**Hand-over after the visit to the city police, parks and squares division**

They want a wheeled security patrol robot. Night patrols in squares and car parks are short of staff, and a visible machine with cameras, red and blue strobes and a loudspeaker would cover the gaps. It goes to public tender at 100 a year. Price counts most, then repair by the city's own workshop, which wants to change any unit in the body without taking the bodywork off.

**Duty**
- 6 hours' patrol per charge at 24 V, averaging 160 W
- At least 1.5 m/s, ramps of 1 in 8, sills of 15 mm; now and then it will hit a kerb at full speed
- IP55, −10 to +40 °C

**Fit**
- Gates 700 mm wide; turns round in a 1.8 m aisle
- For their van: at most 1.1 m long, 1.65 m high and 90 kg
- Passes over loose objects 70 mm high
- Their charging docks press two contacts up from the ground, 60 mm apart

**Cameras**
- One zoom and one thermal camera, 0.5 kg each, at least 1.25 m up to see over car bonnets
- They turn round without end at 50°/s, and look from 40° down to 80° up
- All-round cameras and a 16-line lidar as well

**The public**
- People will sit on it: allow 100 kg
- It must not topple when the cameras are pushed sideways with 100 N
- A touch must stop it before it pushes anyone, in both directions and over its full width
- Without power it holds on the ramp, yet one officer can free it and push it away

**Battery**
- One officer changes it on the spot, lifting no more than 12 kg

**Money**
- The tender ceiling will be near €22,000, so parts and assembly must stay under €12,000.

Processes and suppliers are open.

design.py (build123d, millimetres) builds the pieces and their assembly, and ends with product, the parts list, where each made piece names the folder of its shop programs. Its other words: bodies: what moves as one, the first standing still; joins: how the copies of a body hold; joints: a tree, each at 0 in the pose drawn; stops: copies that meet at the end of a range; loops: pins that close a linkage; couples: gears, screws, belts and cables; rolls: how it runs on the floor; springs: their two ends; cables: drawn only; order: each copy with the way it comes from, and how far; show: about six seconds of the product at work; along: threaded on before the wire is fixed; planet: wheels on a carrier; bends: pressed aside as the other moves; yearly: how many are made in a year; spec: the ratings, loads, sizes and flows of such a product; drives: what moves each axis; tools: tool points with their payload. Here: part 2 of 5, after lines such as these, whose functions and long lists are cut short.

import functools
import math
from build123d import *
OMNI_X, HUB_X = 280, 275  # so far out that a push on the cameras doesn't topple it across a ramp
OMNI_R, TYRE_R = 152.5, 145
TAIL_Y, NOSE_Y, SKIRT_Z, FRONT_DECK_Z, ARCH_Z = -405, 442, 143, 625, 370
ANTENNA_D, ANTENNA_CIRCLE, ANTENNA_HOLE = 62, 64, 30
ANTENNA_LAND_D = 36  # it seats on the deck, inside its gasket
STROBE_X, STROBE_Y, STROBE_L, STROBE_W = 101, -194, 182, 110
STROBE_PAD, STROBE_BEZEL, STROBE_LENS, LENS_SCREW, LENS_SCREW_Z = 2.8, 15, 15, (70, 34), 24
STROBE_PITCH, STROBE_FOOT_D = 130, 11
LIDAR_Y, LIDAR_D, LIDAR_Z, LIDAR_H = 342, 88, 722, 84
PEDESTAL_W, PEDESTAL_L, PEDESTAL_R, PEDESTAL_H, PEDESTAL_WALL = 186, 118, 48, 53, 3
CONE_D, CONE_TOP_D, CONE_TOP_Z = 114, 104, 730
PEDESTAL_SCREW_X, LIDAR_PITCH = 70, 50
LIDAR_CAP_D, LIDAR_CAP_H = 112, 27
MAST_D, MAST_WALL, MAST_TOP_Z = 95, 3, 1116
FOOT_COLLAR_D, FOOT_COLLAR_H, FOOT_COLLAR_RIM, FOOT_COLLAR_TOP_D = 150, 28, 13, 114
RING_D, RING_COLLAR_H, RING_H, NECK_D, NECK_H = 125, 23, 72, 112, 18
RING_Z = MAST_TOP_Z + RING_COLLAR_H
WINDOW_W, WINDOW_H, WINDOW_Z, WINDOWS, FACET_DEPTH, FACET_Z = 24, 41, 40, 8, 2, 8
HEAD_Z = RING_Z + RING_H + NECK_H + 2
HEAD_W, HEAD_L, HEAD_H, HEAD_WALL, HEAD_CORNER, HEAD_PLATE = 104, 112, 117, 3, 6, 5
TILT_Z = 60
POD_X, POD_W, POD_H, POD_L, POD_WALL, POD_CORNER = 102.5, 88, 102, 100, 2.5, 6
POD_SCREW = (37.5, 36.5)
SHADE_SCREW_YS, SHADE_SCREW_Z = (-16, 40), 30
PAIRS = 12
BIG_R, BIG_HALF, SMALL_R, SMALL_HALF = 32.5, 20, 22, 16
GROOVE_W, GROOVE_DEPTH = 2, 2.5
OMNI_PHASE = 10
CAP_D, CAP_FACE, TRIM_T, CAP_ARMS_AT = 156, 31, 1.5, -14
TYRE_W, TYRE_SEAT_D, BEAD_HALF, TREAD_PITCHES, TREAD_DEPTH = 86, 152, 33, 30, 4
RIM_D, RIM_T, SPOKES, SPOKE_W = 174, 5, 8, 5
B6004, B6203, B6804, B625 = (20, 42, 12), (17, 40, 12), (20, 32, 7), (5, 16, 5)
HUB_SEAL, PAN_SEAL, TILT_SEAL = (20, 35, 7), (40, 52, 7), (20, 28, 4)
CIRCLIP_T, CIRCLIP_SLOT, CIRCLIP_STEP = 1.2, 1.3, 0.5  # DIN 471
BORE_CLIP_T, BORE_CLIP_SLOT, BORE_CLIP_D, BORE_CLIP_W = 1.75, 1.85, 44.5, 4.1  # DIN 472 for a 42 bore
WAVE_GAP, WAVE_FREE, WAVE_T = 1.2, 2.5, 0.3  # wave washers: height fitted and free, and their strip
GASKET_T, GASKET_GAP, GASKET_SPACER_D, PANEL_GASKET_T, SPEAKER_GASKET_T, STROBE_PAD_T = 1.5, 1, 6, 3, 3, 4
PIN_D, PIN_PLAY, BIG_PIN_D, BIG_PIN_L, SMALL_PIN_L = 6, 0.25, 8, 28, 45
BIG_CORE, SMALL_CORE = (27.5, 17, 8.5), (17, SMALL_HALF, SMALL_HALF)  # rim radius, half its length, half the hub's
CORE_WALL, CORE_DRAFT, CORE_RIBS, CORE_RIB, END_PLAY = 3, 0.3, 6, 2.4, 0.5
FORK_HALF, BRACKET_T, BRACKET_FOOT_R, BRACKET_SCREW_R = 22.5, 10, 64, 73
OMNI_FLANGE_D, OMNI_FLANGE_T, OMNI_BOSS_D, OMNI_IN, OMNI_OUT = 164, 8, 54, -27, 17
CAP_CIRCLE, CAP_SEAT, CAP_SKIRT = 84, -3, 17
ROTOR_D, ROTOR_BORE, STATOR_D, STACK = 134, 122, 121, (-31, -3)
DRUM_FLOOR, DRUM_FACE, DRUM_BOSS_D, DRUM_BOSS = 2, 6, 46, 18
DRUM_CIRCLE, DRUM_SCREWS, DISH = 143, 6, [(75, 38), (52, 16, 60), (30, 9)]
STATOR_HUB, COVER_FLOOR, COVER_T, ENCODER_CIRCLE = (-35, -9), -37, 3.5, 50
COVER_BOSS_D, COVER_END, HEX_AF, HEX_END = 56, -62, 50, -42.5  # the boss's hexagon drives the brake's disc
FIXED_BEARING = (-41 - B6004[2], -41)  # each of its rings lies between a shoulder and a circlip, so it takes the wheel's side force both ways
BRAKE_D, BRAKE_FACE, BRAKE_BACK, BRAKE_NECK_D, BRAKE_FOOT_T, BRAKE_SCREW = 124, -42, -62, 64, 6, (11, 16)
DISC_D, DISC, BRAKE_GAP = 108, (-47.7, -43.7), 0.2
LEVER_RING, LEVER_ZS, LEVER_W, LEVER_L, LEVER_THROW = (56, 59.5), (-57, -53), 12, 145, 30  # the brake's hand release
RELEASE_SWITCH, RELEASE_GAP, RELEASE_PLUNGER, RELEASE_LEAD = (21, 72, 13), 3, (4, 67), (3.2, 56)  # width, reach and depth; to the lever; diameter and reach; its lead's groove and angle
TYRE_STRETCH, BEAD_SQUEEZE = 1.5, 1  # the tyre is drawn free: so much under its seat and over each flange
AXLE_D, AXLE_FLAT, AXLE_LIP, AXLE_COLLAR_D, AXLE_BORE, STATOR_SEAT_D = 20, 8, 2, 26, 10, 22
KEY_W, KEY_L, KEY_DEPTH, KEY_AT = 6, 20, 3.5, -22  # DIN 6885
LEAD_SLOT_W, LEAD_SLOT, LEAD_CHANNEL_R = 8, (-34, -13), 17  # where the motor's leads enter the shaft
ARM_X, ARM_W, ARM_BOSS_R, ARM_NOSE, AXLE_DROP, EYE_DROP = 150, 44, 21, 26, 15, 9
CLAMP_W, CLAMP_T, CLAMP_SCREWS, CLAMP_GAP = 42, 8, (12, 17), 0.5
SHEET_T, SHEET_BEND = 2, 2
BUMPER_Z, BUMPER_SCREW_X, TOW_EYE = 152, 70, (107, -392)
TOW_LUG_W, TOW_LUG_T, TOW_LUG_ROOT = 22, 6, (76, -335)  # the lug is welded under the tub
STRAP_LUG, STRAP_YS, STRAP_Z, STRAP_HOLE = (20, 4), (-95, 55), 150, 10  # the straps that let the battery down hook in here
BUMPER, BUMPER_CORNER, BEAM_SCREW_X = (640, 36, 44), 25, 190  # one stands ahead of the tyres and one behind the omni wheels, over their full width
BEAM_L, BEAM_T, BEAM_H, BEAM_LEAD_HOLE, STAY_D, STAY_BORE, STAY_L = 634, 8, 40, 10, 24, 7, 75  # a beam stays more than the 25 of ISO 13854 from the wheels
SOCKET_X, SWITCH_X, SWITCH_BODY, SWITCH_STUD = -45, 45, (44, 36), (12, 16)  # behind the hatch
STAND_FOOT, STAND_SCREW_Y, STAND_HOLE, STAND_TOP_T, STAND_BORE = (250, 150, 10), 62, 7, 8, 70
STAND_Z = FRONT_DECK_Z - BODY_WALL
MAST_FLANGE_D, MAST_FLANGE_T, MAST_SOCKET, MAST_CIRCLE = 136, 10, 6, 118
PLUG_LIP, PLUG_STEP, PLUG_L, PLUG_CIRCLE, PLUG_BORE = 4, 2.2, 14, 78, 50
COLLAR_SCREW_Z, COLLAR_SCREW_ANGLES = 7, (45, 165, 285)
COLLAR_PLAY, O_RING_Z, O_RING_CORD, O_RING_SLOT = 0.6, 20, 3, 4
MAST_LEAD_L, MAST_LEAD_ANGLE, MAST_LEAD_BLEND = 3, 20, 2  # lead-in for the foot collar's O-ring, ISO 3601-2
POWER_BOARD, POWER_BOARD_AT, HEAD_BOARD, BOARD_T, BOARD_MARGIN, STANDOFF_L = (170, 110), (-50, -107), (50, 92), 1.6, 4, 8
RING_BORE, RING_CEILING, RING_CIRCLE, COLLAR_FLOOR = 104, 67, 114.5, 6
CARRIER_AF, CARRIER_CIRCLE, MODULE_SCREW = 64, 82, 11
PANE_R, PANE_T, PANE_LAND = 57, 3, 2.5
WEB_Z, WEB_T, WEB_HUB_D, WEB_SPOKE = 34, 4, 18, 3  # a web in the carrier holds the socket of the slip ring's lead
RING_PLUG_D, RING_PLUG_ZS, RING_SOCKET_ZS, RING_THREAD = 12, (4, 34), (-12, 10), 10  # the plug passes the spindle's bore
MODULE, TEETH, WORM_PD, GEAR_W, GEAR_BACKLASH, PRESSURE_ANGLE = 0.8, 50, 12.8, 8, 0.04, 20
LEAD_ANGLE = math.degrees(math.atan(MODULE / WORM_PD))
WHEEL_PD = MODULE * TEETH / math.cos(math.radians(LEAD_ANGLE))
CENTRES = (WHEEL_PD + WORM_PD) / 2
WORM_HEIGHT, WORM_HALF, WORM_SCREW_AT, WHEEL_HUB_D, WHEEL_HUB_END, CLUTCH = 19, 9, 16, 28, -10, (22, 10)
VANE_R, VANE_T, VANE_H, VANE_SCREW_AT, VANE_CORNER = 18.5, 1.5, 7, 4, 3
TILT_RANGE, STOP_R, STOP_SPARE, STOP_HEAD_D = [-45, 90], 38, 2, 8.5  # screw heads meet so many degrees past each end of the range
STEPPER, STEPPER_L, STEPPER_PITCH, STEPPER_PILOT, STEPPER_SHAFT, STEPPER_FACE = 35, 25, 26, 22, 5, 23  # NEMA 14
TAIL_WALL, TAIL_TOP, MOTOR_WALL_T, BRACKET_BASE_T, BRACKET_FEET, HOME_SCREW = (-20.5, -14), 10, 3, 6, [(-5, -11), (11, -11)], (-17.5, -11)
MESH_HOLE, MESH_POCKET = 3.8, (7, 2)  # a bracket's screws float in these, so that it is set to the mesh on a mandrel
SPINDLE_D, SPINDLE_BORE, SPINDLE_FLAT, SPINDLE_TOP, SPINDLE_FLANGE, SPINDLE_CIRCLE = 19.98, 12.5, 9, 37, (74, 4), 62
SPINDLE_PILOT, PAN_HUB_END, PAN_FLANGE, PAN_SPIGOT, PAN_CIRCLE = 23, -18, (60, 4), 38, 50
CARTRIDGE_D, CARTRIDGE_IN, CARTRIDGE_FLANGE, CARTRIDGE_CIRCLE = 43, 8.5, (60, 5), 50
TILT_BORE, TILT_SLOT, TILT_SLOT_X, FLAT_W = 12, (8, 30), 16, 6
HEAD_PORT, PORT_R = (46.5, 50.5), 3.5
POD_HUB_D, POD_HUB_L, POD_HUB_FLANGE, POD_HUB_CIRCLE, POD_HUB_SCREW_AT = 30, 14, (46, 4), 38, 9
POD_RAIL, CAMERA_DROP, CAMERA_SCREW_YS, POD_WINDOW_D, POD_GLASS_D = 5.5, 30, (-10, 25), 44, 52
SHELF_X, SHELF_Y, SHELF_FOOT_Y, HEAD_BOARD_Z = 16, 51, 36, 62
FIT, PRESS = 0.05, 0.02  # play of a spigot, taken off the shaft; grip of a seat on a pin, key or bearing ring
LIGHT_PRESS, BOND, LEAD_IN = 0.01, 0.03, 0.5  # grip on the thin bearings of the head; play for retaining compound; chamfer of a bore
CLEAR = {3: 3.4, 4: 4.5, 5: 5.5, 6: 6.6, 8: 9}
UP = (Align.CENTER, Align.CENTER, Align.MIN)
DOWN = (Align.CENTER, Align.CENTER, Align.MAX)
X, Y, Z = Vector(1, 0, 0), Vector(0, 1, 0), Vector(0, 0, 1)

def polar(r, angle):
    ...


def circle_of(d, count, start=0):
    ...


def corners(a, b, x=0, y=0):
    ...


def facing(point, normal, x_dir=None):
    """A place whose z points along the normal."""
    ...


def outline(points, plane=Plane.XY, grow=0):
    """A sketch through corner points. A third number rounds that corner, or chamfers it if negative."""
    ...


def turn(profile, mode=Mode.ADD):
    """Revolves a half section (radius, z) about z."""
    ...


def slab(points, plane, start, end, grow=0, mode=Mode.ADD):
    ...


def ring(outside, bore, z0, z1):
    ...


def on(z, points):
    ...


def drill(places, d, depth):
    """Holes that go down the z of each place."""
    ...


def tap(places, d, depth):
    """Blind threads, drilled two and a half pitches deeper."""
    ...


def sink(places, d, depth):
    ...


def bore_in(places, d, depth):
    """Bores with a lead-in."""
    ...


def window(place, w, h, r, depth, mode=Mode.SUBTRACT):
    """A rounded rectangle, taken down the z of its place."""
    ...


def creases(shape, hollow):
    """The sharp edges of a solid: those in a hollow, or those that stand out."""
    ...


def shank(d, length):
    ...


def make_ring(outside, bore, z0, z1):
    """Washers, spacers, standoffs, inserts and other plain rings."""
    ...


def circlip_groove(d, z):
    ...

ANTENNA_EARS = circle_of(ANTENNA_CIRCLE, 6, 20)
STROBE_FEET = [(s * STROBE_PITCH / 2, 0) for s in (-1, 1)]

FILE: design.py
MICROPHONE_HEAD = [(0, 2), (9, 2), (9, 3), (13, 3, -1), (13, 0)]


def make_main_switch():
    """Its body lies behind the wall, with two studs; its neck and key come through. z = 0 is the wall's outside."""
    (d, long), (pitch, stud) = SWITCH_BODY, SWITCH_STUD
    with BuildPart() as switch:
        turn([(0, 10), (11, 10, -0.5), (11, -SHEET_T), (d / 2, -SHEET_T), (d / 2, -long, 3), (0, -long)])
        window(Pos(0, 0, 22), 20, 5, 2, 12, Mode.ADD)
        with Locations((-pitch, 0, -long), (pitch, 0, -long)):
            Cylinder(4, stud, align=DOWN)
    return switch.part


def make_antenna():
    """z = 0 lies on its gasket."""
    r, land, stub = ANTENNA_D / 2 - 3, ANTENNA_LAND_D / 2, ANTENNA_HOLE / 2 - 1
    with BuildPart() as antenna:
        turn([(0, 4), (r, 4, 3), (r, 0), (land, 0), (land, -GASKET_GAP), (stub, -GASKET_GAP), (stub, -16), (0, -16)])
    return antenna.part


def antenna_flange(bore, hole, thick):
    with BuildPart() as flange:
        with BuildSketch():
            Circle(ANTENNA_D / 2 + 1)
            with Locations(*ANTENNA_EARS):
                Circle(4.5)
            Circle(bore / 2, mode=Mode.SUBTRACT)
        extrude(amount=thick)
        drill(on(thick, ANTENNA_EARS), hole, thick)
    return flange.part


def make_antenna_ring():
    return antenna_flange(ANTENNA_D - 6, 2.6, 1.5)


def make_antenna_gasket():
    return antenna_flange(ANTENNA_LAND_D + 1, 2.2, GASKET_T)


def lens_rim(mode):
    """The lens is bonded into the base by a dovetailed rim."""
    with BuildSketch(Plane.XY.offset(STROBE_BEZEL - 3)) as rim:
        RectangleRounded(STROBE_L - 21, STROBE_W - 21, 12)
    extrude(rim.sketch, 3, taper=20, mode=mode)


def make_strobe_pad():
    with BuildPart() as pad:
        window(Pos(0, 0, STROBE_PAD_T), STROBE_L, STROBE_W, 20, STROBE_PAD_T, Mode.ADD)
        window(Pos(0, 0, STROBE_PAD_T), STROBE_L - 72, STROBE_W - 30, 10, STROBE_PAD_T)
        drill(on(STROBE_PAD_T, STROBE_FEET), STROBE_FOOT_D + 1, STROBE_PAD_T)
    return pad.part


def make_strobe_base():
    """Two feet pass through the pad and seat on the cover."""
    with BuildPart() as base:
        with BuildSketch():
            RectangleRounded(STROBE_L - 4, STROBE_W - 4, 18)
        extrude(amount=STROBE_BEZEL, taper=14)
        fillet(base.edges().group_by(Axis.Z)[-1], 2)
        with Locations(*STROBE_FEET):
            Cylinder(STROBE_FOOT_D / 2, STROBE_PAD, align=DOWN)
        drill([place * Rot(180, 0, 0) for place in on(-STROBE_PAD, STROBE_FEET)], 4, 12)
        lens_rim(Mode.SUBTRACT)
        drill(on(STROBE_BEZEL, corners(*LENS_SCREW)), 3, STROBE_BEZEL - 2.5)
    return base.part


def make_strobe_lens():
    with BuildPart() as lens:
        with BuildSketch(Plane.XY.offset(STROBE_BEZEL)):
            RectangleRounded(STROBE_L - 17, STROBE_W - 17, 14)
        extrude(amount=STROBE_LENS, taper=12)
        crown = 700
        with Locations((0, 0, STROBE_BEZEL + STROBE_LENS - crown)):
            Cylinder(crown, 2 * STROBE_W, rotation=(90, 0, 0), mode=Mode.INTERSECT)
        fillet([e for e in creases(lens.part.solid(), False) if e.center().Z > STROBE_BEZEL + 8], 4)
        lens_rim(Mode.ADD)
        with GridLocations(12, 0, 11, 1):
            Box(1.5, STROBE_W - 40, 2 * STROBE_BEZEL + 18, mode=Mode.SUBTRACT)
        top = on(STROBE_BEZEL + STROBE_LENS, corners(*LENS_SCREW))
        drill(top, 6.5, STROBE_BEZEL + STROBE_LENS - LENS_SCREW_Z)
        drill(top, CLEAR[3], STROBE_LENS + 3)
    return lens.part


def make_pedestal():
    """Its underside is z = 0. The lidar stands on a floor inside the cone."""
    top, floor, w = CONE_TOP_Z - FRONT_DECK_Z, LIDAR_Z - FRONT_DECK_Z, PEDESTAL_WALL
    posts = [(s * PEDESTAL_SCREW_X, 0) for s in (-1, 1)]
    with BuildPart() as pedestal:
        window(Pos(0, 0, PEDESTAL_H), PEDESTAL_W, PEDESTAL_L, PEDESTAL_R, PEDESTAL_H, Mode.ADD)
        fillet(pedestal.edges().group_by(Axis.Z)[-1], 5)
        turn([(0, PEDESTAL_H - 6), (CONE_D / 2, PEDESTAL_H - 6), (CONE_D / 2, PEDESTAL_H), (CONE_TOP_D / 2, top, 5), (0, top)])
        window(Pos(0, 0, PEDESTAL_H - w), PEDESTAL_W - 2 * w, PEDESTAL_L - 2 * w - 2, PEDESTAL_R - w, PEDESTAL_H - w)
        turn([(0, 0), (CONE_D / 2 - w - 1, 0), (CONE_D / 2 - w - 1, PEDESTAL_H), (CONE_TOP_D / 2 - w, floor - 4), (0, floor - 4)], Mode.SUBTRACT)
        with Locations(*posts):
            Cylinder(8, PEDESTAL_H - 1, align=UP)
        drill(on(PEDESTAL_H, posts), 9.5, PEDESTAL_H - 6)
        drill(on(6, posts), CLEAR[5], 6)
        drill([Pos(0, 0, top)], LIDAR_D + 1, top - floor)
        drill([Pos(0, 0, floor)], ANTENNA_HOLE, 4)
        drill(on(floor, corners(LIDAR_PITCH / 2, LIDAR_PITCH / 2)), CLEAR[4], 4)
    return pedestal.part


def make_blanking_plug():
    with BuildPart() as plug:
        turn([(0, 0), (5, 0), (5, -6, -0.5), (3.5, -6), (3.5, -1.5), (0, -1.5)])
    return plug.part


def make_lidar():
    with BuildPart() as lidar:
        Cylinder(LIDAR_D / 2, LIDAR_H - 10, align=UP)
        drill([Pos(x, y) * Rot(180, 0, 0) for x, y in corners(LIDAR_PITCH / 2, LIDAR_PITCH / 2)], 4, 8)
    return lidar.part


def make_lidar_top():
    with BuildPart() as top:
        turn([(0, LIDAR_H - 10), (LIDAR_D / 2, LIDAR_H - 10), (LIDAR_D / 2, LIDAR_H + 4, -1), (0, LIDAR_H + 4)])
    return top.part


def make_lidar_cap():
    r = LIDAR_CAP_D / 2
    with BuildPart() as cap:
        turn([(LIDAR_D / 2 + 0.2, 0), (r, 0, 2), (r, 8, 4), (24, LIDAR_CAP_H, 20), (0, LIDAR_CAP_H), (0, LIDAR_CAP_H - 3), (23, LIDAR_CAP_H - 3), (LIDAR_D / 2 - 4, 12),
              (LIDAR_D / 2 - 4, 4), (LIDAR_D / 2 + 0.2, 4)])
    return cap.part


BEAM_HOLES, BEAM_SCREWS = ([(s * x, 0) for s in (-1, 1)] for x in (BUMPER_SCREW_X, BEAM_SCREW_X))


def make_bumper():
    """Its back is z = 0 and it faces +z. The foam gives 25 after the strip has switched, which stops the robot only from 0.3 m/s. It reverses no faster; forward, a scanner that is still to come must slow it to that."""
    long, deep, high = BUMPER
    with BuildPart() as bumper:
        slab([(-long / 2, 0), (long / 2, 0), (long / 2, deep, BUMPER_CORNER), (-long / 2, deep, BUMPER_CORNER)], Plane.XZ, -high / 2, high / 2)
        fillet([e for e in creases(bumper.part.solid(), False) if e.center().Z > 1], 5)
        drill([Pos(*p) * Rot(180, 0, 0) for p in BEAM_HOLES + BEAM_SCREWS], 6, 12)
    return bumper.part


def make_bumper_beam():
    """A flat bar, which turns no edge toward the tyres; its back is z = 0."""
    with BuildPart() as beam:
        Box(BEAM_L, BEAM_H, BEAM_T, align=UP)
        drill(on(BEAM_T, BEAM_HOLES + BEAM_SCREWS), CLEAR[6] + 0.4, BEAM_T)
        drill([Pos(0, 0, BEAM_T)], BEAM_LEAD_HOLE, BEAM_T)
    return beam.part


def make_bumper_stay():
    with BuildPart() as stay:
        turn([(STAY_BORE / 2, 0), (STAY_D / 2, 0, -0.5), (STAY_D / 2, STAY_L, -0.5), (STAY_BORE / 2, STAY_L)])
    return stay.part


def make_tow_lug():
    """Its underside is z = 0. It takes the pull from the eye to the tub."""
    with BuildPart() as lug:
        with BuildSketch():
            SlotCenterPoint(tuple((a + b) / 2 for a, b in zip(TOW_EYE, TOW_LUG_ROOT)), TOW_EYE, TOW_LUG_W)
        extrude(amount=TOW_LUG_T)
        drill([Pos(*TOW_EYE, TOW_LUG_T)], CLEAR[6], TOW_LUG_T)
    return lug.part


def make_strap_lug():
    """Welded to the tub's side, whose outside is x = 0; its underside is z = 0."""
    size, thick = STRAP_LUG
    with BuildPart() as lug:
        slab([(0, -size / 2), (size, -size / 2, 6), (size, size / 2, 6), (0, size / 2)], Plane.XY, 0, thick)
        drill([Pos(size / 2, 0, thick)], STRAP_HOLE, thick)
    return lug.part


def make_tow_eye():
    with BuildPart() as eye:
        turn([*shank(6, 12), (3, 0), (7, 0), (6, 5), (0, 5)])
        with Locations((0, 0, 15)):
            Torus(10, 3, rotation=(0, 90, 0))
    return eye.part


# ---------------------------------------------------------------- omni wheel: z outward
BIG_AXIS, SMALL_AXIS, STEP = OMNI_R - BIG_R, OMNI_R - SMALL_R, 360 / PAIRS
ARM_OUT = ARM_X + ARM_W / 2


def core_rim(core):
    r, half, _ = core
    return [(r - CORE_DRAFT, -half), (r, 0), (r - CORE_DRAFT, half)]


def make_core(core, pin):
    """Hub, ribbed web and rim; the cupped ends of the large one take in the small rollers."""
    r, half, hub = core
    bore, web, w = (pin + PIN_PLAY) / 2, CORE_WALL / 2, CORE_WALL
    side = [(r - w + 2 * CORE_DRAFT, half), (r - w, web, 1), (bore + w, web, 1), (bore + w - CORE_DRAFT, hub), (bore, hub)]
    with BuildPart() as wheel:
        turn([*core_rim(core), *side, *[(p[0], -p[1], *p[2:]) for p in side[::-1]]])
        with BuildSketch():
            with PolarLocations((r + bore) / 2, CORE_RIBS):
                Rectangle(r - bore - w, CORE_RIB)
        extrude(amount=hub - 1, both=True, taper=1)
    return wheel.part


def roller_blank(radius, half):
    """A roller with three ribs, solid to its axis."""
    end = math.sqrt(OMNI_R ** 2 - half ** 2) - OMNI_R + radius
    with BuildPart() as blank:
        with BuildSketch(Plane.XZ) as section:
            with BuildLine():
                Polyline((end, -half), (0, -half), (0, half), (end, half))
                ThreePointArc((end, half), (radius, 0), (end, -half))
            make_face()
            with Locations((radius, half / 3), (radius, -half / 3)):
                SlotOverall(2 * GROOVE_DEPTH, GROOVE_W, mode=Mode.SUBTRACT)
            fillet([section.vertices().sort_by_distance((end, s * half))[0] for s in (-1, 1)], 2)
        revolve(axis=Axis.Z)
    return blank.part


def make_tread(radius, half, core):
    rim = core_rim(core)
    with BuildPart() as tread:
        add(roller_blank(radius, half))
        turn([(0, -half - 1), (rim[0][0], -half - 1), *rim, (rim[2][0], half + 1), (0, half + 1)], Mode.SUBTRACT)
    return tread.part


EAR_FACE = BIG_CORE[2] + END_PLAY
BIG_PIN_PLACES = [Rot(0, 0, s * STEP / 2) * facing((BIG_AXIS, -s * EAR_FACE, 0), Y * s) for s in (-1, 1)]
EAR_HOLES = (PIN_D + FIT, PIN_D - PRESS)


def make_large_roller_pin():
    """Its shoulders stop on the two ears and keep the roller's end play."""
    half = [(0, BIG_PIN_L / 2), (PIN_D / 2, BIG_PIN_L / 2, -0.5), (PIN_D / 2, EAR_FACE), (BIG_PIN_D / 2, EAR_FACE)]
    with BuildPart() as pin:
        turn([*half, *[(p[0], -p[1], *p[2:]) for p in half[::-1]]])
    return pin.part


def make_roller_bracket():
    """A fork for one small roller. The pin of a large one is pressed into one ear and slips into the next fork, so the ring parts by hand. x is the wheel's radius."""
    back = [(Rot(0, 0, STEP / 2) * Pos(BIG_AXIS + u, -EAR_FACE)).position for u in (-4.5, 6.5)]
    ear, tip, neck = SMALL_HALF + END_PLAY, SMALL_AXIS + PIN_D, BIG_AXIS - 24
    side = [(BRACKET_FOOT_R, 9, 2), (neck - 14, 9, 3), (neck - 9, 3, 3), (neck, 3, 3), (neck + 7, 18.5, 3), *((p.X, p.Y) for p in back), (SMALL_AXIS - 3, FORK_HALF), (tip, FORK_HALF, 2), (tip, ear),
            (SMALL_AXIS - SMALL_R - 1, ear, 2)]
    with BuildPart() as bracket:
        slab([*side, *[(p[0], -p[1], *p[2:]) for p in side[::-1]]], Plane.XY, -BRACKET_T / 2, BRACKET_T / 2)
        drill([facing((SMALL_AXIS, FORK_HALF, 0), Y)], PIN_D - PRESS, 2 * FORK_HALF)
        for place, d in zip(BIG_PIN_PLACES, EAR_HOLES):
            bore_in([place], d, 10)
        drill([Pos(BRACKET_SCREW_R, 0, BRACKET_T / 2)], CLEAR[5], BRACKET_T)
    return bracket.part


BRACKET_SCREWS = circle_of(2 * BRACKET_SCREW_R, PAIRS, STEP / 2)
CAP_SCREWS = circle_of(CAP_CIRCLE, 3, CAP_ARMS_AT - OMNI_PHASE + 60)


def make_omni_hub():
    face, seat, wide, boss = -BRACKET_T / 2, (B6004[1] - PRESS) / 2, B6004[2], OMNI_BOSS_D / 2
    back = face - OMNI_FLANGE_T
    with BuildPart() as hub:
        turn([(seat, OMNI_IN, -0.5), (boss, OMNI_IN, -1), (boss, back), (OMNI_FLANGE_D / 2, back, -1), (OMNI_FLANGE_D / 2, face, -0.5), (BRACKET_FOOT_R - 0.2, face),
              (BRACKET_FOOT_R - 0.2, CAP_SEAT, -0.5), (boss, CAP_SEAT), (boss, OMNI_OUT, -1), (seat, OMNI_OUT, -0.5), (seat, OMNI_OUT - wide), (seat - 3, OMNI_OUT - wide),
              (seat - 3, OMNI_IN + wide), (seat, OMNI_IN + wide)])
        drill(on(face, BRACKET_SCREWS), 5, OMNI_FLANGE_T)
        drill(on(CAP_SEAT, CAP_SCREWS), 4, CAP_SEAT - back)
    return hub.part


def axle_notch(shoulder):
    """The clamp plate lies in it and keys the axle against turning and pulling out."""
    with Locations((0, -AXLE_D / 2, shoulder - ARM_W / 2)):
        Box(AXLE_D, AXLE_D - 2 * AXLE_FLAT, CLAMP_W + 0.2, mode=Mode.SUBTRACT)


def make_stub_axle():
    shoulder, r = ARM_OUT - OMNI_X, AXLE_D / 2
    end, clamped = shoulder - ARM_W - AXLE_LIP, r - FIT / 2
    with BuildPart() as axle:
        turn([(0, end), (clamped, end, -1), (clamped, shoulder), (AXLE_COLLAR_D / 2, shoulder, -0.5), (AXLE_COLLAR_D / 2, OMNI_IN, -0.5), (r, OMNI_IN), (r, OMNI_OUT + 5, -1), (0, OMNI_OUT + 5)])
        circlip_groove(AXLE_D, OMNI_OUT)
        axle_notch(shoulder)
    return axle.part


def make_omni_cap():
    r, w = CAP_D / 2, 2.5
    with BuildPart() as cap:
        turn([(0, CAP_FACE), (r, CAP_FACE), (r, CAP_SKIRT), (r - w, CAP_SKIRT), (r - w, CAP_FACE - w), (0, CAP_FACE - w)])
        with Locations(*on(CAP_SEAT, CAP_SCREWS)):
            Cylinder(6.5, CAP_FACE - CAP_SEAT, align=UP)
        drill(on(CAP_FACE, CAP_SCREWS), 8, CAP_FACE - CAP_SEAT - 8)
        drill(on(CAP_FACE, CAP_SCREWS), CLEAR[4], CAP_FACE - CAP_SEAT)
    return cap.part


def make_cap_trim():
    """A ring round a figure of three arms."""
    r, line = CAP_D / 2, 3.5
    star = [p for a in (0, 120, 240) for p in (polar(30, a - 60), polar(r - 2, a - 8), polar(r - 2, a + 8))]
    with BuildPart() as trim:
        with BuildSketch():
            Circle(r)
            Circle(r - 5, mode=Mode.SUBTRACT)
            add(outline(star))
            add(outline(star, grow=-line), mode=Mode.SUBTRACT)
            Circle(15)
            with PolarLocations(44, 3):
                Rectangle(62, 2.5)
                SlotOverall(28, 7)
        extrude(amount=TRIM_T)
    return trim.part


# ---------------------------------------------------------------- drive wheel: z outward
def make_tyre():
    seat, bead, flange, half = TYRE_SEAT_D / 2 - TYRE_STRETCH, BEAD_HALF + BEAD_SQUEEZE, RIM_D / 2 + 0.5, TYRE_W / 2
    shoulder, pitch = (TYRE_R - 14, half - 6), 360 / TREAD_PITCHES

    def casing(depth):
        with BuildSketch(Plane.XZ) as section:
            with BuildLine():
                Polyline((flange, BEAD_HALF + 3), (flange, bead), (seat, bead), (seat, -bead), (flange, -bead), (flange, -BEAD_HALF - 3))
                for s in (-1, 1):
                    ThreePointArc((flange, s * (BEAD_HALF + 3)), (TYRE_R - 34, s * half), (shoulder[0] - depth, s * shoulder[1]))
                ThreePointArc((shoulder[0] - depth, -shoulder[1]), (TYRE_R - depth, 0), (shoulder[0] - depth, shoulder[1]))
            make_face()
        return section.sketch

    with BuildPart() as tyre:
        revolve(casing(TREAD_DEPTH), Axis.Z)
        for row, (z0, z1) in enumerate([(-half, -30), (-27, -15), (-12, 12), (15, 27), (30, half)]):
            with BuildPart(mode=Mode.PRIVATE) as block:
                revolve(casing(0), Axis.Z, pitch - 2)
                turn([(TYRE_R - 25, z0), (TYRE_R + 1, z0), (TYRE_R + 1, z1), (TYRE_R - 25, z1)], Mode.INTERSECT)
            with PolarLocations(0, TREAD_PITCHES, pitch / 2 * (row % 2)):
                add(block.part)
    return tyre.part


DRUM_HOLES = circle_of(DRUM_CIRCLE, DRUM_SCREWS)


def make_drum():
    seat, out, floor = (B6203[1] - PRESS) / 2, TYRE_SEAT_D / 2, DRUM_FLOOR + B6203[2]
    with BuildPart() as drum:
        turn([(ROTOR_D / 2, -BEAD_HALF, -0.5), (out, -BEAD_HALF, -1), (out, DRUM_FACE, -0.5), ((DRUM_BOSS_D - FIT) / 2, DRUM_FACE), ((DRUM_BOSS_D - FIT) / 2, DRUM_BOSS, -1), (0, DRUM_BOSS),
              (0, floor + 1.5), (seat - 2.5, floor + 1.5), (seat - 2.5, floor), (seat, floor), (seat, DRUM_FLOOR, -0.5), (ROTOR_D / 2 - 4, DRUM_FLOOR), (ROTOR_D / 2 - 4, STACK[1]), (ROTOR_D / 2, STACK[1])])
        drill(on(DRUM_FACE, DRUM_HOLES), CLEAR[4], DRUM_FACE + BEAD_HALF)
    return drum.part


def make_spoke_face():
    out = TYRE_SEAT_D / 2
    with BuildPart() as face:
        turn([(DRUM_BOSS_D / 2, DRUM_FACE, -0.5), (out, DRUM_FACE, -1), (out, BEAD_HALF), (RIM_D / 2, BEAD_HALF, -0.5), (RIM_D / 2, BEAD_HALF + RIM_T, -1.5), *DISH, (DRUM_BOSS_D / 2, DISH[-1][1])])
        with BuildSketch(Plane.XY.offset(DRUM_FACE)) as gaps:
            Circle(DRUM_CIRCLE / 2 - 4.5)
            Circle(DRUM_BOSS_D / 2 + 3, mode=Mode.SUBTRACT)
            with PolarLocations(out / 2, SPOKES):
                Rectangle(out, SPOKE_W, mode=Mode.SUBTRACT)
            fillet(gaps.vertices(), 5.5)
        extrude(amount=BEAD_HALF, mode=Mode.SUBTRACT)
        tap([Pos(x, y, DRUM_FACE) * Rot(180, 0, 0) for x, y in DRUM_HOLES], 4, 12.5)
    return face.part


BRAKE_HOLES, BRAKE_FOOT = [(s * BRAKE_SCREW[0], BRAKE_SCREW[1]) for s in (-1, 1)], ARM_OUT - HUB_X

def motor_cover_profile():
    seat, boss, back, rim, (floor, clip) = (B6004[1] - PRESS) / 2, COVER_BOSS_D / 2, COVER_FLOOR - COVER_T, -BEAD_HALF - RIM_T, FIXED_BEARING
    groove = [(seat, clip + BORE_CLIP_SLOT), (BORE_CLIP_D / 2, clip + BORE_CLIP_SLOT), (BORE_CLIP_D / 2, clip), (seat, clip)]
    room, spigot, seal = ROTOR_BORE / 2 + 2, (ROTOR_D - FIT) / 2, HUB_SEAL[1] / 2
    return [(seal, COVER_END, -0.5), (boss, COVER_END, -1), (boss, back), (room + 3.5, back, -1), (room + 3.5, rim), (RIM_D / 2, rim, -1.5),
            (RIM_D / 2, -BEAD_HALF, -0.5), (spigot, -BEAD_HALF), (spigot, STACK[0], -0.5), (room, STACK[0]), (room, COVER_FLOOR),
            (seat, COVER_FLOOR, -0.5), *groove, (seat, floor), (seal - 2, floor), (seal - 2, COVER_END + HUB_SEAL[2]), (seal, COVER_END + HUB_SEAL[2])]


def make_motor_cover():
    with BuildPart() as cover:
        turn(motor_cover_profile())
        drill(on(-BEAD_HALF, DRUM_HOLES), CLEAR[4], RIM_T)
        with BuildSketch(Plane.XY.offset(COVER_END)) as flats:
            Circle(COVER_BOSS_D)
            RegularPolygon(HEX_AF / 2, 6, major_radius=False, mode=Mode.SUBTRACT)
        extrude(flats.sketch, HEX_END - COVER_END, mode=Mode.SUBTRACT)
    return cover.part


def make_motor_shaft():
    shoulder, r, seat = ARM_OUT - HUB_X, AXLE_D / 2, STATOR_SEAT_D / 2
    end, clamped, nose = shoulder - ARM_W - AXLE_LIP, r - FIT / 2, DRUM_FLOOR + B6203[2]
    with BuildPart() as shaft:
        turn([(AXLE_BORE / 2, end, -1), (clamped, end, -1), (clamped, shoulder + 4), (r, shoulder + 5), (r, FIXED_BEARING[1]), (AXLE_COLLAR_D / 2, FIXED_BEARING[1], -0.5), (AXLE_COLLAR_D / 2, STATOR_HUB[0], -0.5),
              (seat, STATOR_HUB[0]), (seat, DRUM_FLOOR - WAVE_GAP, -0.6), (B6203[0] / 2, DRUM_FLOOR - WAVE_GAP), (B6203[0] / 2, nose, -0.5), (0, nose), (0, LEAD_SLOT[1] - 5), (AXLE_BORE / 2, LEAD_SLOT[1] - 5)])
        circlip_groove(STATOR_SEAT_D, STATOR_HUB[1])
        circlip_groove(AXLE_D, FIXED_BEARING[0] - CIRCLIP_SLOT)
        axle_notch(shoulder)
        window(facing((0, seat, KEY_AT), Y, X), KEY_W - PRESS, KEY_L, KEY_W, KEY_DEPTH)
        window(facing((0, -seat, sum(LEAD_SLOT) / 2), -Y, X), LEAD_SLOT_W, LEAD_SLOT[1] - LEAD_SLOT[0], LEAD_SLOT_W, seat - 2)
    return shaft.part


def make_key():
    with BuildPart() as key:
        window(Pos(0, 0, KEY_W), KEY_W, KEY_L, KEY_W, KEY_W, Mode.ADD)
    return key.part


def keyed_bore(z0, z1):
    top = STATOR_SEAT_D / 2 - KEY_DEPTH + KEY_W + 0.3
    drill([Pos(0, 0, z1)], STATOR_SEAT_D + FIT, z1 - z0)
    window(Pos(0, top / 2, z1), KEY_W + 0.04, top, 0.1, z1 - z0)


ENCODER_HOLES = circle_of(ENCODER_CIRCLE, 2)


def make_stator():
    """Carrier, 27 teeth and their coils."""
    (z0, z1), r = STACK, STATOR_D / 2
    with BuildPart() as stator:
        turn([(0, STATOR_HUB[0]), (r - 3, STATOR_HUB[0], 2), (r - 3, z0), (r, z0), (r, z1), (r - 3, z1), (r - 3, z1 + 3.5, 2), (41, z1 + 3.5, 2), (41, STATOR_HUB[1]), (0, STATOR_HUB[1])])
        with PolarLocations(r - 7, 27):
            Box(18, 2, 100, mode=Mode.SUBTRACT)
        keyed_bore(*STATOR_HUB)
        window(Pos(0, -LEAD_CHANNEL_R / 2, STATOR_HUB[1]), LEAD_SLOT_W, LEAD_CHANNEL_R, 1, STATOR_HUB[1] - STATOR_HUB[0])
        drill(on(STATOR_HUB[1], ENCODER_HOLES), 3, 8)
    return stator.part


def make_brake_coil():
    """Magnet, armature and counter-plate in one shut case, which keeps the springs' force and the air gap to itself. Its neck is screwed to the arm."""
    bore, pocket, (inner, outer), (low, high) = COVER_BOSS_D / 2 + 1, HEX_AF / 2, LEVER_RING, LEVER_ZS
    with BuildPart() as coil:
        turn([(AXLE_D / 2 + 0.25, BRAKE_FOOT), (BRAKE_NECK_D / 2, BRAKE_FOOT, -0.5), (BRAKE_NECK_D / 2, BRAKE_BACK), (BRAKE_D / 2, BRAKE_BACK, -1), (BRAKE_D / 2, BRAKE_FACE, -0.5), (bore, BRAKE_FACE),
              (bore, COVER_END - 1.5), (pocket, COVER_END - 1.5), (pocket, BRAKE_FOOT + BRAKE_FOOT_T), (AXLE_D / 2 + 0.25, BRAKE_FOOT + BRAKE_FOOT_T)])
        drill([Pos(0, 0, DISC[1] + BRAKE_GAP)], DISC_D + 2, DISC[1] - DISC[0] + 2 * BRAKE_GAP)
        slab([(0, 0), *(polar(BRAKE_D, 90 + s * LEVER_THROW / 2) for s in (-1, 1))], Plane.XY, low - 0.1, high + 0.1, LEVER_W / 2, Mode.SUBTRACT)
        turn([(inner, low - 0.1), (outer + 0.2, low - 0.1), (outer + 0.2, high + 0.1), (inner, high + 0.1)], Mode.SUBTRACT)
        ring(2 * inner, 2 * bore, low - 0.1, high + 0.1)
        drill(on(BRAKE_FOOT + BRAKE_FOOT_T, BRAKE_HOLES), CLEAR[6], BRAKE_FOOT_T)
        with Locations(Rot(0, 0, RELEASE_LEAD[1]) * Pos(BRAKE_NECK_D / 2, 0, BRAKE_BACK)):
            Box(BRAKE_D, RELEASE_LEAD[0], RELEASE_LEAD[0], align=(Align.MIN, Align.CENTER, Align.MIN), mode=Mode.SUBTRACT)
    return coil.part


def make_brake_disc():
    """Floats on the cover's hexagon."""
    with BuildPart() as disc:
        with BuildSketch(Plane.XY.offset(DISC[0])):
            Circle(DISC_D / 2)
            RegularPolygon(HEX_AF / 2 + FIT, 6, major_radius=False, mode=Mode.SUBTRACT)
        extrude(amount=DISC[1] - DISC[0])
    return disc.part


def make_brake_lever():
    """Turns a ball ramp that lifts the armature and stays there, so that the robot can be pushed without power."""
    (inner, outer), (low, high) = LEVER_RING, LEVER_ZS
    with BuildPart() as lever:
        slab([(s * LEVER_W / 2, y) for s, y in ((-1, inner + 1), (1, inner + 1), (1, LEVER_L), (-1, LEVER_L))], Plane.XY, low, high)
        ring(2 * outer, 2 * inner + 0.1, low, high)
        with Locations((0, LEVER_L, (low + high) / 2)):
            Cylinder(9, 10)
    return lever.part


def make_release_switch():
    """Sits on the brake's rim. Its two contacts are closed only while the lever, along +y, is at home and presses the plunger."""
    (wide, reach, deep), (plunger, at), near = RELEASE_SWITCH, RELEASE_PLUNGER, LEVER_W / 2 + RELEASE_GAP
    with BuildPart() as switch:
        slab([(near, 0), (near + wide, 0), (near + wide, reach, 2), (near, reach, 2)], Plane.XY, BRAKE_BACK, BRAKE_BACK + deep)
        drill([Pos(0, 0, BRAKE_FACE)], BRAKE_D, BRAKE_FACE - BRAKE_BACK)
        with Locations(facing((near, at, sum(LEVER_ZS) / 2), -X)):
            Cylinder(plunger / 2, RELEASE_GAP, align=UP)
    return switch.part


def make_encoder_head():
    with BuildPart() as head:
        ring(60, 36, STATOR_HUB[1], DRUM_FLOOR - 4)
        drill(on(DRUM_FLOOR - 4, ENCODER_HOLES), 6, 4)
        drill(on(DRUM_FLOOR - 4, ENCODER_HOLES), CLEAR[3], 8)
    return head.part


# ---------------------------------------------------------------- mast and camera ring
MAST_BOLTS = circle_of(MAST_CIRCLE, 6)
MAST_TUBE_Z = STAND_Z + MAST_FLANGE_T - MAST_SOCKET
MAST_TUBE_L = MAST_TOP_Z - PLUG_LIP - MAST_TUBE_Z
PLUG_HOLES, RING_HOLES, CARRIER_HOLES = circle_of(PLUG_CIRCLE, 4), circle_of(RING_CIRCLE, 4, 22.5), circle_of(CARRIER_CIRCLE, 2, 22.5)
SPINDLE_HOLES = circle_of(SPINDLE_CIRCLE, 4, 45)


def make_mast_tube():
    """The foot collar slides on from above. The lead-in starts inside its O-ring and blends into the tube; both ends have it, so either may be welded into the flange."""
    r, top = MAST_D / 2, MAST_TUBE_L
    tip = r - MAST_LEAD_L * math.tan(math.radians(MAST_LEAD_ANGLE))
    with BuildPart() as tube:
        turn([(r - MAST_WALL, 0), (tip, 0, LEAD_IN), (r, MAST_LEAD_L, MAST_LEAD_BLEND), (r, top - MAST_LEAD_L, MAST_LEAD_BLEND), (tip, top, LEAD_IN), (r - MAST_WALL, top)])
    return tube.part


def make_mast_flange():
    socket, floor = MAST_D / 2 + 0.25, MAST_FLANGE_T - MAST_SOCKET
    with BuildPart() as flange:
        turn([(STAND_BORE / 2, 0, -1), (MAST_FLANGE_D / 2, 0, -0.5), (MAST_FLANGE_D / 2, MAST_FLANGE_T, -0.5), (socket, MAST_FLANGE_T, -0.5), (socket, floor), (STAND_BORE / 2, floor, -1)])
        drill(on(MAST_FLANGE_T, MAST_BOLTS), CLEAR[6], MAST_FLANGE_T)
    return flange.part


def make_mast_plug():
    """Its top face is z = 0. The weld lies in the step between its lip and the tube, and is dressed flush with the tube's cone, so the foot collar's O-ring passes it."""
    spigot, lip = MAST_D / 2 - MAST_WALL - 0.3, MAST_D / 2 - PLUG_STEP
    with BuildPart() as plug:
        turn([(PLUG_BORE / 2, 0, -1), (lip, 0), (lip, -PLUG_LIP), (spigot, -PLUG_LIP), (spigot, -PLUG_L, -1), (PLUG_BORE / 2, -PLUG_L, -1)])
        drill(on(0, PLUG_HOLES), 5, PLUG_L)
    return plug.part


COLLAR_SCREWS = [Rot(0, 0, a) * facing((FOOT_COLLAR_D / 2, 0, COLLAR_SCREW_Z), X) for a in COLLAR_SCREW_ANGLES]


def make_foot_collar():
    r, bore = FOOT_COLLAR_D / 2, MAST_D / 2 + COLLAR_PLAY
    groove, wide = MAST_D / 2 + 0.8 * O_RING_CORD, O_RING_SLOT / 2
    with BuildPart() as collar:
        turn([(bore, 0, -1), (r, 0, -0.5), (r, FOOT_COLLAR_RIM, 8), (FOOT_COLLAR_TOP_D / 2, FOOT_COLLAR_H, 6), (bore, FOOT_COLLAR_H, -0.5),
              (bore, O_RING_Z + wide), (groove, O_RING_Z + wide), (groove, O_RING_Z - wide), (bore, O_RING_Z - wide)])
        drill(COLLAR_SCREWS, CLEAR[5], 16)
        drill(COLLAR_SCREWS, 5, r - bore + 1)
    return collar.part


def make_collar_gasket():
    return make_ring(FOOT_COLLAR_D - 2, MAST_D + 36, 0, GASKET_T)


def make_ring_collar():
    spigot, top = (RING_BORE - 2 * FIT) / 2, RING_COLLAR_H
    with BuildPart() as collar:
        turn([(PLUG_BORE / 2, 0, -1), (RING_D / 2, 0, -1), (RING_D / 2, top, -0.3), (spigot, top), (spigot, top + 3, -0.5), (spigot - 3, top + 3, -0.5), (spigot - 3, COLLAR_FLOOR), (PLUG_BORE / 2, COLLAR_FLOOR, -1)])
        drill(on(COLLAR_FLOOR, PLUG_HOLES), CLEAR[5], COLLAR_FLOOR)
        drill(on(COLLAR_FLOOR, CARRIER_HOLES), 4, COLLAR_FLOOR)
        drill(on(top, RING_HOLES), CLEAR[4], top)
        drill(on(5, RING_HOLES), 8, 5)
    return collar.part


def round_the_ring(r, z, count, start=0):
    return [Rot(0, 0, start + 360 * k / count) * facing((r, 0, z), X, Y) for k in range(count)]


RING_TOP = RING_H + NECK_H
RING_TO_HEAD = HEAD_Z - RING_Z
PAN_SEAL_Z = RING_TO_HEAD - PAN_FLANGE[1] - 1 - PAN_SEAL[2]


def make_ring_housing():
    seal, floor, recess = PAN_SEAL[1] / 2, RING_TO_HEAD + PAN_HUB_END - 2, PAN_FLANGE[0] / 2 + 1.5
    with BuildPart() as housing:
        turn([(RING_BORE / 2, 0, -0.5), (RING_D / 2, 0, -0.3), (RING_D / 2, RING_H - 3, 4), (NECK_D / 2, RING_H + 1), (NECK_D / 2, RING_TOP, -1), (recess, RING_TOP), (recess, PAN_SEAL_Z + PAN_SEAL[2]),
              (seal, PAN_SEAL_Z + PAN_SEAL[2], -0.5), (seal, PAN_SEAL_Z), (seal - 4, PAN_SEAL_Z), (seal - 4, floor), (SPINDLE_PILOT / 2, floor), (SPINDLE_PILOT / 2, RING_CEILING, -0.5), (RING_BORE / 2, RING_CEILING)])
        for place in round_the_ring(RING_D / 2, WINDOW_Z, WINDOWS):
            window(place * Pos(0, FACET_Z + RING_TOP / 2 - WINDOW_Z), 2 * WINDOW_W, RING_TOP, 6, FACET_DEPTH)
            window(place, WINDOW_W, WINDOW_H, WINDOW_W, RING_D / 2 - PANE_R)
            window(place, WINDOW_W - 2 * PANE_LAND, WINDOW_H - 2 * PANE_LAND, WINDOW_W, 14)
        tap([Pos(x, y) * Rot(180, 0, 0) for x, y in RING_HOLES], 4, 9)
        tap([Pos(x, y, RING_CEILING) * Rot(180, 0, 0) for x, y in SPINDLE_HOLES], 4, 9.5)
    return housing.part


def make_ring_pane():
    with BuildPart() as pane:
        window(Pos(0, 0, PANE_T), WINDOW_W - 0.5, WINDOW_H - 0.5, WINDOW_W, PANE_T, Mode.ADD)
    return pane.part


MODULE_Z = RING_COLLAR_H - COLLAR_FLOOR + WINDOW_Z


def make_camera_carrier():
    """An eight-sided column, a face for each window."""
    with BuildPart() as carrier:
        Cylinder(RING_BORE / 2 - 4, 4, align=UP)
        with BuildSketch():
            RegularPolygon(CARRIER_AF / 2, WINDOWS, major_radius=False, rotation=180 / WINDOWS)
        extrude(amount=MODULE_Z + 17)
        drill([Pos(0, 0, MODULE_Z + 17)], CARRIER_AF - 12, MODULE_Z + 17)
        with BuildSketch(Plane.XY.offset(WEB_Z)):
            Circle(WEB_HUB_D / 2)
            with PolarLocations(0, 2, 180 / WINDOWS, 180):
                Rectangle(CARRIER_AF - 6, WEB_SPOKE)
            Circle(RING_PLUG_D / 2 + 0.2, mode=Mode.SUBTRACT)
        extrude(amount=-WEB_T)
        faces = round_the_ring(CARRIER_AF / 2, MODULE_Z, WINDOWS)
        drill(faces, 10, 9)
        drill([place * Pos(0, s * MODULE_SCREW) for place in faces for s in (-1, 1)], 1.8, 9)
        drill(on(4, PLUG_HOLES), 10, 4)
        drill(on(4, CARRIER_HOLES), CLEAR[4], 4)
    return carrier.part


def make_ring_socket():
    """Its flange lies on z = 0."""
    (low, high), flange, r = RING_SOCKET_ZS, RING_PLUG_ZS[0], RING_PLUG_D / 2
    with BuildPart() as socket:
        turn([(0, low), (r, low, -0.5), (r, 0), (r + 1.5, 0), (r + 1.5, flange), (RING_THREAD / 2, flange), (RING_THREAD / 2, high, -0.5), (0, high)])
    return socket.part


def make_plug(d, zs, thread, socket_top):
    """The plug on a lead, with its coupling nut screwed over the socket."""
    with BuildPart() as plug:
        turn([(thread / 2, zs[0]), (d / 2, zs[0], -0.5), (d / 2, zs[1], -0.1 * d), (0, zs[1]), (0, socket_top + 1), (thread / 2, socket_top + 1)])
    return plug.part


def make_ring_module(lens_d, lens_l):
    """A camera or a lamp on its own small board."""
    with BuildPart() as module:
        window(Pos(0, 0, BOARD_T), 22, 28, 2, BOARD_T, Mode.ADD)
        turn([(0, 0), (lens_d / 2, 0), (lens_d / 2, lens_l, 3), (0, lens_l)])
        drill(on(BOARD_T, [(0, MODULE_SCREW), (0, -MODULE_SCREW)]), 2.4, BOARD_T)
    return module.part


# ---------------------------------------------------------------- head
HEAD_PORTS = corners(*HEAD_PORT)
PAN_HOLES, CARTRIDGE_HOLES, POD_HUB_HOLES = circle_of(PAN_CIRCLE, 4, 45), circle_of(CARTRIDGE_CIRCLE, 4, 45), circle_of(POD_HUB_CIRCLE, 4, 45)
PAN_DRIVE = Pos(0, -CENTRES, HEAD_PLATE + WORM_HEIGHT)
TILT_DRIVE = facing((WORM_HEIGHT + HEAD_WALL - HEAD_W / 2, CENTRES, TILT_Z), X, Z)
SHELF_HOLES = [(SHELF_X + s * 15, SHELF_FOOT_Y + 4) for s in (-1, 1)]
CHEEKS = [facing((s * HEAD_W / 2, 0, TILT_Z), X * s, Y * s) for s in (-1, 1)]
PAN_FEET = [Pos(x, y - CENTRES) * Rot(180, 0, 0) for x, y in BRACKET_FEET]
VANE_Z = GEAR_W / 2 + CIRCLIP_SLOT
STOP_LEAD = STOP_SPARE + 2 * math.degrees(math.asin(STOP_HEAD_D / 2 / STOP_R))
TILT_STOPS = [Pos(0, 0, TILT_Z) * facing((s * HEAD_W / 2, *polar(STOP_R, 180 + end + math.copysign(STOP_LEAD, end))), X * s) for s in (-1, 1) for end in TILT_RANGE]


def make_pan_spindle():
    r, flange, under = SPINDLE_D / 2, SPINDLE_FLANGE[0] / 2, RING_CEILING - RING_TO_HEAD
    pilot, bore, wheel = (SPINDLE_PILOT - FIT) / 2, SPINDLE_BORE / 2, HEAD_PLATE + WORM_HEIGHT
    with BuildPart() as spindle:
        turn([(bore, under - SPINDLE_FLANGE[1], -1), (flange, under - SPINDLE_FLANGE[1], -0.5), (flange, under, -0.5), (pilot, under), (pilot, PAN_HUB_END, -0.3), (r, PAN_HUB_END), (r, SPINDLE_TOP, -0.5), (bore, SPINDLE_TOP, -0.3)])
        circlip_groove(B6804[0], wheel + GEAR_W / 2)
        window(facing((r, 0, wheel + VANE_Z + VANE_SCREW_AT), X, Y), 30, FLAT_W, 0.5, r - SPINDLE_FLAT)
        drill(on(under, SPINDLE_HOLES), CLEAR[4], SPINDLE_FLANGE[1])
    return spindle.part


def make_pan_hub():
    seat, wide, r, spigot = (B6804[1] - LIGHT_PRESS) / 2, B6804[2], PAN_SEAL[0] / 2, (PAN_SPIGOT - FIT) / 2
    with BuildPart() as hub:
        turn([(seat, PAN_HUB_END, -0.5), (r, PAN_HUB_END, -1), (r, -PAN_FLANGE[1]), (PAN_FLANGE[0] / 2, -PAN_FLANGE[1], -0.5), (PAN_FLANGE[0] / 2, 0, -0.5), (spigot, 0), (spigot, HEAD_PLATE, -0.5),
              (seat, HEAD_PLATE, -0.5), (seat, HEAD_PLATE - wide), (seat - 2, HEAD_PLATE - wide), (seat - 2, PAN_HUB_END + wide), (seat, PAN_HUB_END + wide)])
        drill(on(0, PAN_HOLES), 3, PAN_FLANGE[1])
    return hub.part


def make_bearing_spacer():
    return make_ring(SPINDLE_PILOT, B6804[0] + 0.2, 0, HEAD_PLATE - PAN_HUB_END - 2 * B6804[2])


def make_head_base():
    with BuildPart() as base:
        window(Pos(0, 0, HEAD_PLATE), HEAD_W, HEAD_L, HEAD_CORNER, HEAD_PLATE, Mode.ADD)
        bore_in([Location((0, 0, 0), (180, 0, 0))], PAN_SPIGOT, HEAD_PLATE)
        sink(on(HEAD_PLATE, PAN_HOLES), 3, HEAD_PLATE)
        sink([Pos(x, y) * Rot(180, 0, 0) for x, y in HEAD_PORTS], 3, HEAD_PLATE)
        drill(PAN_FEET, *MESH_POCKET)
        drill(PAN_FEET, MESH_HOLE, HEAD_PLATE)
        drill(on(HEAD_PLATE, SHELF_HOLES), 3, HEAD_PLATE)
    return base.part


def make_head_lid():
    with BuildPart() as lid:
        window(Pos(0, 0, HEAD_PLATE), HEAD_W, HEAD_L, HEAD_CORNER, HEAD_PLATE, Mode.ADD)
        fillet(lid.edges().group_by(Axis.Z)[-1], 2)
        sink(on(HEAD_PLATE, HEAD_PORTS), 3, HEAD_PLATE)
    return lid.part


def tube_section(w, h, corner, wall, ports, rails=()):
    """An extruded tube with one void: four solid lands, and rails that thicken the wall, are drilled for its screws."""
    with BuildSketch() as room:
        RectangleRounded(w - 2 * wall, h - 2 * wall, corner - wall)
        for x, y in ports:
            with Locations((x + math.copysign(4, x), y + math.copysign(1, y) * (4 if h / 2 - abs(y) < 9 else 0))):
                RectangleRounded(2 * PORT_R + 8, 2 * PORT_R + (8 if h / 2 - abs(y) < 9 else 0), PORT_R - 0.5, mode=Mode.SUBTRACT)
        for rail in rails:
            with Locations(rail):
                RectangleRounded(2 * POD_RAIL, 2 * POD_RAIL, 1.5, mode=Mode.SUBTRACT)
    with BuildSketch() as section:
        RectangleRounded(w, h, corner)
        add(room.sketch, mode=Mode.SUBTRACT)
    return section.sketch


def head_section():
    return tube_section(HEAD_W, HEAD_L, HEAD_CORNER, HEAD_WALL, HEAD_PORTS)


def pod_section():
    return tube_section(POD_W, POD_H, POD_CORNER, POD_WALL, corners(*POD_SCREW), [(POD_W / 2, -SHADE_SCREW_Z), (-POD_W / 4, -POD_H / 2)])


TILT_FEET = [TILT_DRIVE * Pos(x, y, -WORM_HEIGHT - HEAD_WALL) * Rot(180, 0, 0) for x, y in BRACKET_FEET]


SLEEVE_Z = (HEAD_PLATE + GASKET_GAP, HEAD_H - HEAD_PLATE - GASKET_GAP)


def make_head_gasket():
    with BuildPart() as gasket:
        window(Pos(0, 0, GASKET_T), HEAD_W, HEAD_L, HEAD_CORNER, GASKET_T, Mode.ADD)
        window(Pos(0, 0, GASKET_T), HEAD_W - 2 * HEAD_WALL - 1, HEAD_L - 2 * HEAD_WALL - 1, HEAD_CORNER, GASKET_T)
        drill(on(GASKET_T, HEAD_PORTS), GASKET_SPACER_D + 0.2, GASKET_T)
    return gasket.part


def make_head_sleeve():
    low, top = SLEEVE_Z
    with BuildPart() as sleeve:
        extrude(Pos(0, 0, low) * head_section(), top - low)
        tap([*on(top, HEAD_PORTS), *(Pos(x, y, low) * Rot(180, 0, 0) for x, y in HEAD_PORTS)], 3, 9)
        bore_in(CHEEKS, CARTRIDGE_D, HEAD_WALL)
        drill([cheek * Pos(*p) for cheek in CHEEKS for p in CARTRIDGE_HOLES], 3, HEAD_WALL)
        drill(TILT_FEET, MESH_HOLE, HEAD_WALL)
        drill(TILT_STOPS, CLEAR[5], HEAD_WALL)
    return sleeve.part


def make_cartridge():
    """Carries a tilt bearing and its seal; z = 0 is the sleeve's side."""
    seat, seal, spigot, floor = (B6804[1] - LIGHT_PRESS) / 2, TILT_SEAL[1] / 2, (CARTRIDGE_D - FIT) / 2, B6804[2] - CARTRIDGE_IN
    flange, top = CARTRIDGE_FLANGE[0] / 2, CARTRIDGE_FLANGE[1]
    with BuildPart() as cartridge:
        turn([(seat, -CARTRIDGE_IN, -0.5), (spigot, -CARTRIDGE_IN, -1), (spigot, 0), (flange, 0, -0.3), (flange, top, -0.3), (seal, top, -0.4), (seal, top - TILT_SEAL[2]), (seal - 1, top - TILT_SEAL[2]), (seal - 1, floor), (seat, floor)])
        sink(on(top, CARTRIDGE_HOLES), 3, top)
    return cartridge.part


POD_INSIDE = POD_X - POD_W / 2 + POD_WALL
TILT_HALF, TILT_CLIP_X = POD_INSIDE + POD_HUB_L, HEAD_W / 2 - CARTRIDGE_IN
TILT_GROOVES, TILT_VANE_FLAT = (-TILT_CLIP_X, TILT_CLIP_X - WAVE_GAP - CIRCLIP_SLOT), TILT_DRIVE.position.X + VANE_Z + VANE_SCREW_AT


def make_tilt_shaft():
    """z is the robot's x. The pods' flats face -y, the rear; the vane's flat and the cable slot face -x, which is up."""
    r = SPINDLE_D / 2
    with BuildPart() as shaft:
        turn([(TILT_BORE / 2, -TILT_HALF, -1), (r, -TILT_HALF, -1), (r, TILT_HALF, -1), (TILT_BORE / 2, TILT_HALF, -1)])
        for z in TILT_GROOVES:
            circlip_groove(B6804[0], z)
        for z, side in ((-POD_INSIDE - POD_HUB_SCREW_AT, -Y), (TILT_VANE_FLAT, -X), (POD_INSIDE + POD_HUB_SCREW_AT, -Y)):
            window(facing(side * r + Z * z, side, Z), FLAT_W, 30, 0.5, r - SPINDLE_FLAT)
        window(facing((-r, 0, TILT_SLOT_X), -X, Y), *TILT_SLOT, TILT_SLOT[0], r)
    return shaft.part


WORM_ROOT, WORM_TIP, WORM_LEAD = WORM_PD / 2 - 1.25 * MODULE, WORM_PD / 2 + MODULE, math.pi * MODULE
WORM_TAIL, WORM_SHOULDER = TAIL_WALL[1] - B625[2], 3.3


def worm_groove_half(r):
    return (WORM_LEAD / 2 + GEAR_BACKLASH) / 2 + (r - WORM_PD / 2) * math.tan(math.radians(PRESSURE_ANGLE))


def make_worm():
    """Single start, right-handed; its groove crosses +x at z = 0."""
    hub, journal, end = WORM_ROOT - 0.1, (B625[0] - BOND) / 2, STEPPER_FACE - 2.5
    with BuildPart() as worm:
        turn([(0, WORM_TAIL), (journal, WORM_TAIL, -0.3), (journal, TAIL_WALL[1]), (WORM_SHOULDER, TAIL_WALL[1]), (WORM_SHOULDER, -WORM_HALF), (WORM_TIP, -WORM_HALF, -1),
              (WORM_TIP, WORM_HALF, -1), (hub, WORM_HALF), (hub, end, -0.3), (0, end)])
        section = outline([(r, s * worm_groove_half(r)) for r, s in ((WORM_ROOT, -1), (WORM_TIP + 0.2, -1), (WORM_TIP + 0.2, 1), (WORM_ROOT, 1))], Plane.XZ)
        groove = sweep(section, Edge.make_helix(WORM_LEAD, WORM_LEAD, WORM_PD / 2), is_frenet=True, mode=Mode.PRIVATE)
        for k in range(-5, 4):
            add(Pos(0, 0, k * WORM_LEAD) * groove, mode=Mode.SUBTRACT)
        drill([Pos(0, 0, end)], STEPPER_SHAFT, 14)
        drill([facing((hub, 0, WORM_SCREW_AT), X)], 3, hub)
    return worm.part


WHEEL_BORE = [(CLUTCH[0] / 2 + 0.3, WHEEL_HUB_END), (CLUTCH[0] / 2, WHEEL_HUB_END + 0.3), (CLUTCH[0] / 2, WHEEL_HUB_END + CLUTCH[1]), (B6804[0] / 2, WHEEL_HUB_END + CLUTCH[1]),
              (B6804[0] / 2, GEAR_W / 2 - 0.3), (B6804[0] / 2 + 0.3, GEAR_W / 2)]


def make_worm_wheel():
    """Helical involute teeth about z = 0, one of them on +x. The hub, below, holds a tolerance ring, which slips before the teeth are overloaded."""
    pitch, alpha = WHEEL_PD / 2, math.radians(PRESSURE_ANGLE)
    root, tip, base = pitch - 1.25 * MODULE, pitch + MODULE, pitch * math.cos(alpha)
    involute = lambda r: math.tan(math.acos(base / r)) - math.acos(base / r)
    half = lambda r: math.degrees(math.pi / 2 / TEETH - GEAR_BACKLASH / WHEEL_PD + involute(pitch) - involute(r))
    twist = math.degrees(GEAR_W * math.tan(math.radians(LEAD_ANGLE)) / pitch)
    with BuildSketch() as teeth:
        with BuildLine():
            for a in (360 * k / TEETH for k in range(TEETH)):
                for s in (-1, 1):
                    ThreePointArc(*(polar(r, a + s * half(r)) for r in (root, pitch, tip)))
                Line(polar(tip, a - half(tip)), polar(tip, a + half(tip)))
                Line(polar(root, a + half(root)), polar(root, a + 360 / TEETH - half(root)))
        make_face()
    with BuildPart() as wheel:
        loft([Pos(0, 0, s * GEAR_W / 2) * Rot(0, 0, s * twist / 2) * teeth.sketch for s in (-1, 1)], ruled=True)
        turn([(0, WHEEL_HUB_END), (WHEEL_HUB_D / 2, WHEEL_HUB_END, -0.5), (WHEEL_HUB_D / 2, -GEAR_W / 2), (0, -GEAR_W / 2)])
        turn([(0, WHEEL_HUB_END), *WHEEL_BORE, (0, GEAR_W / 2)], Mode.SUBTRACT)
    return wheel.part


def make_home_vane():
    """A black half disc: the switch tells from it on which side of home the axis stands, even after the wheel has slipped."""
    r = WHEEL_HUB_D / 2
    with BuildPart() as vane:
        with BuildSketch() as plan:
            Circle(VANE_R)
            Rectangle(VANE_R, 2 * VANE_R, align=(Align.MIN, Align.CENTER), mode=Mode.INTERSECT)
            Circle(r)
            fillet([plan.vertices().sort_by_distance((0, s * r))[0] for s in (-1, 1)], VANE_CORNER)
        extrude(amount=VANE_T)
        Cylinder(r, VANE_H, align=UP)
        bore_in([Pos(0, 0, VANE_H)], B6804[0], VANE_H)
        drill([facing((0, r, VANE_SCREW_AT), Y)], 3, 6)
    return vane.part


STEPPER_HOLES = corners(STEPPER_PITCH / 2, STEPPER_PITCH / 2)
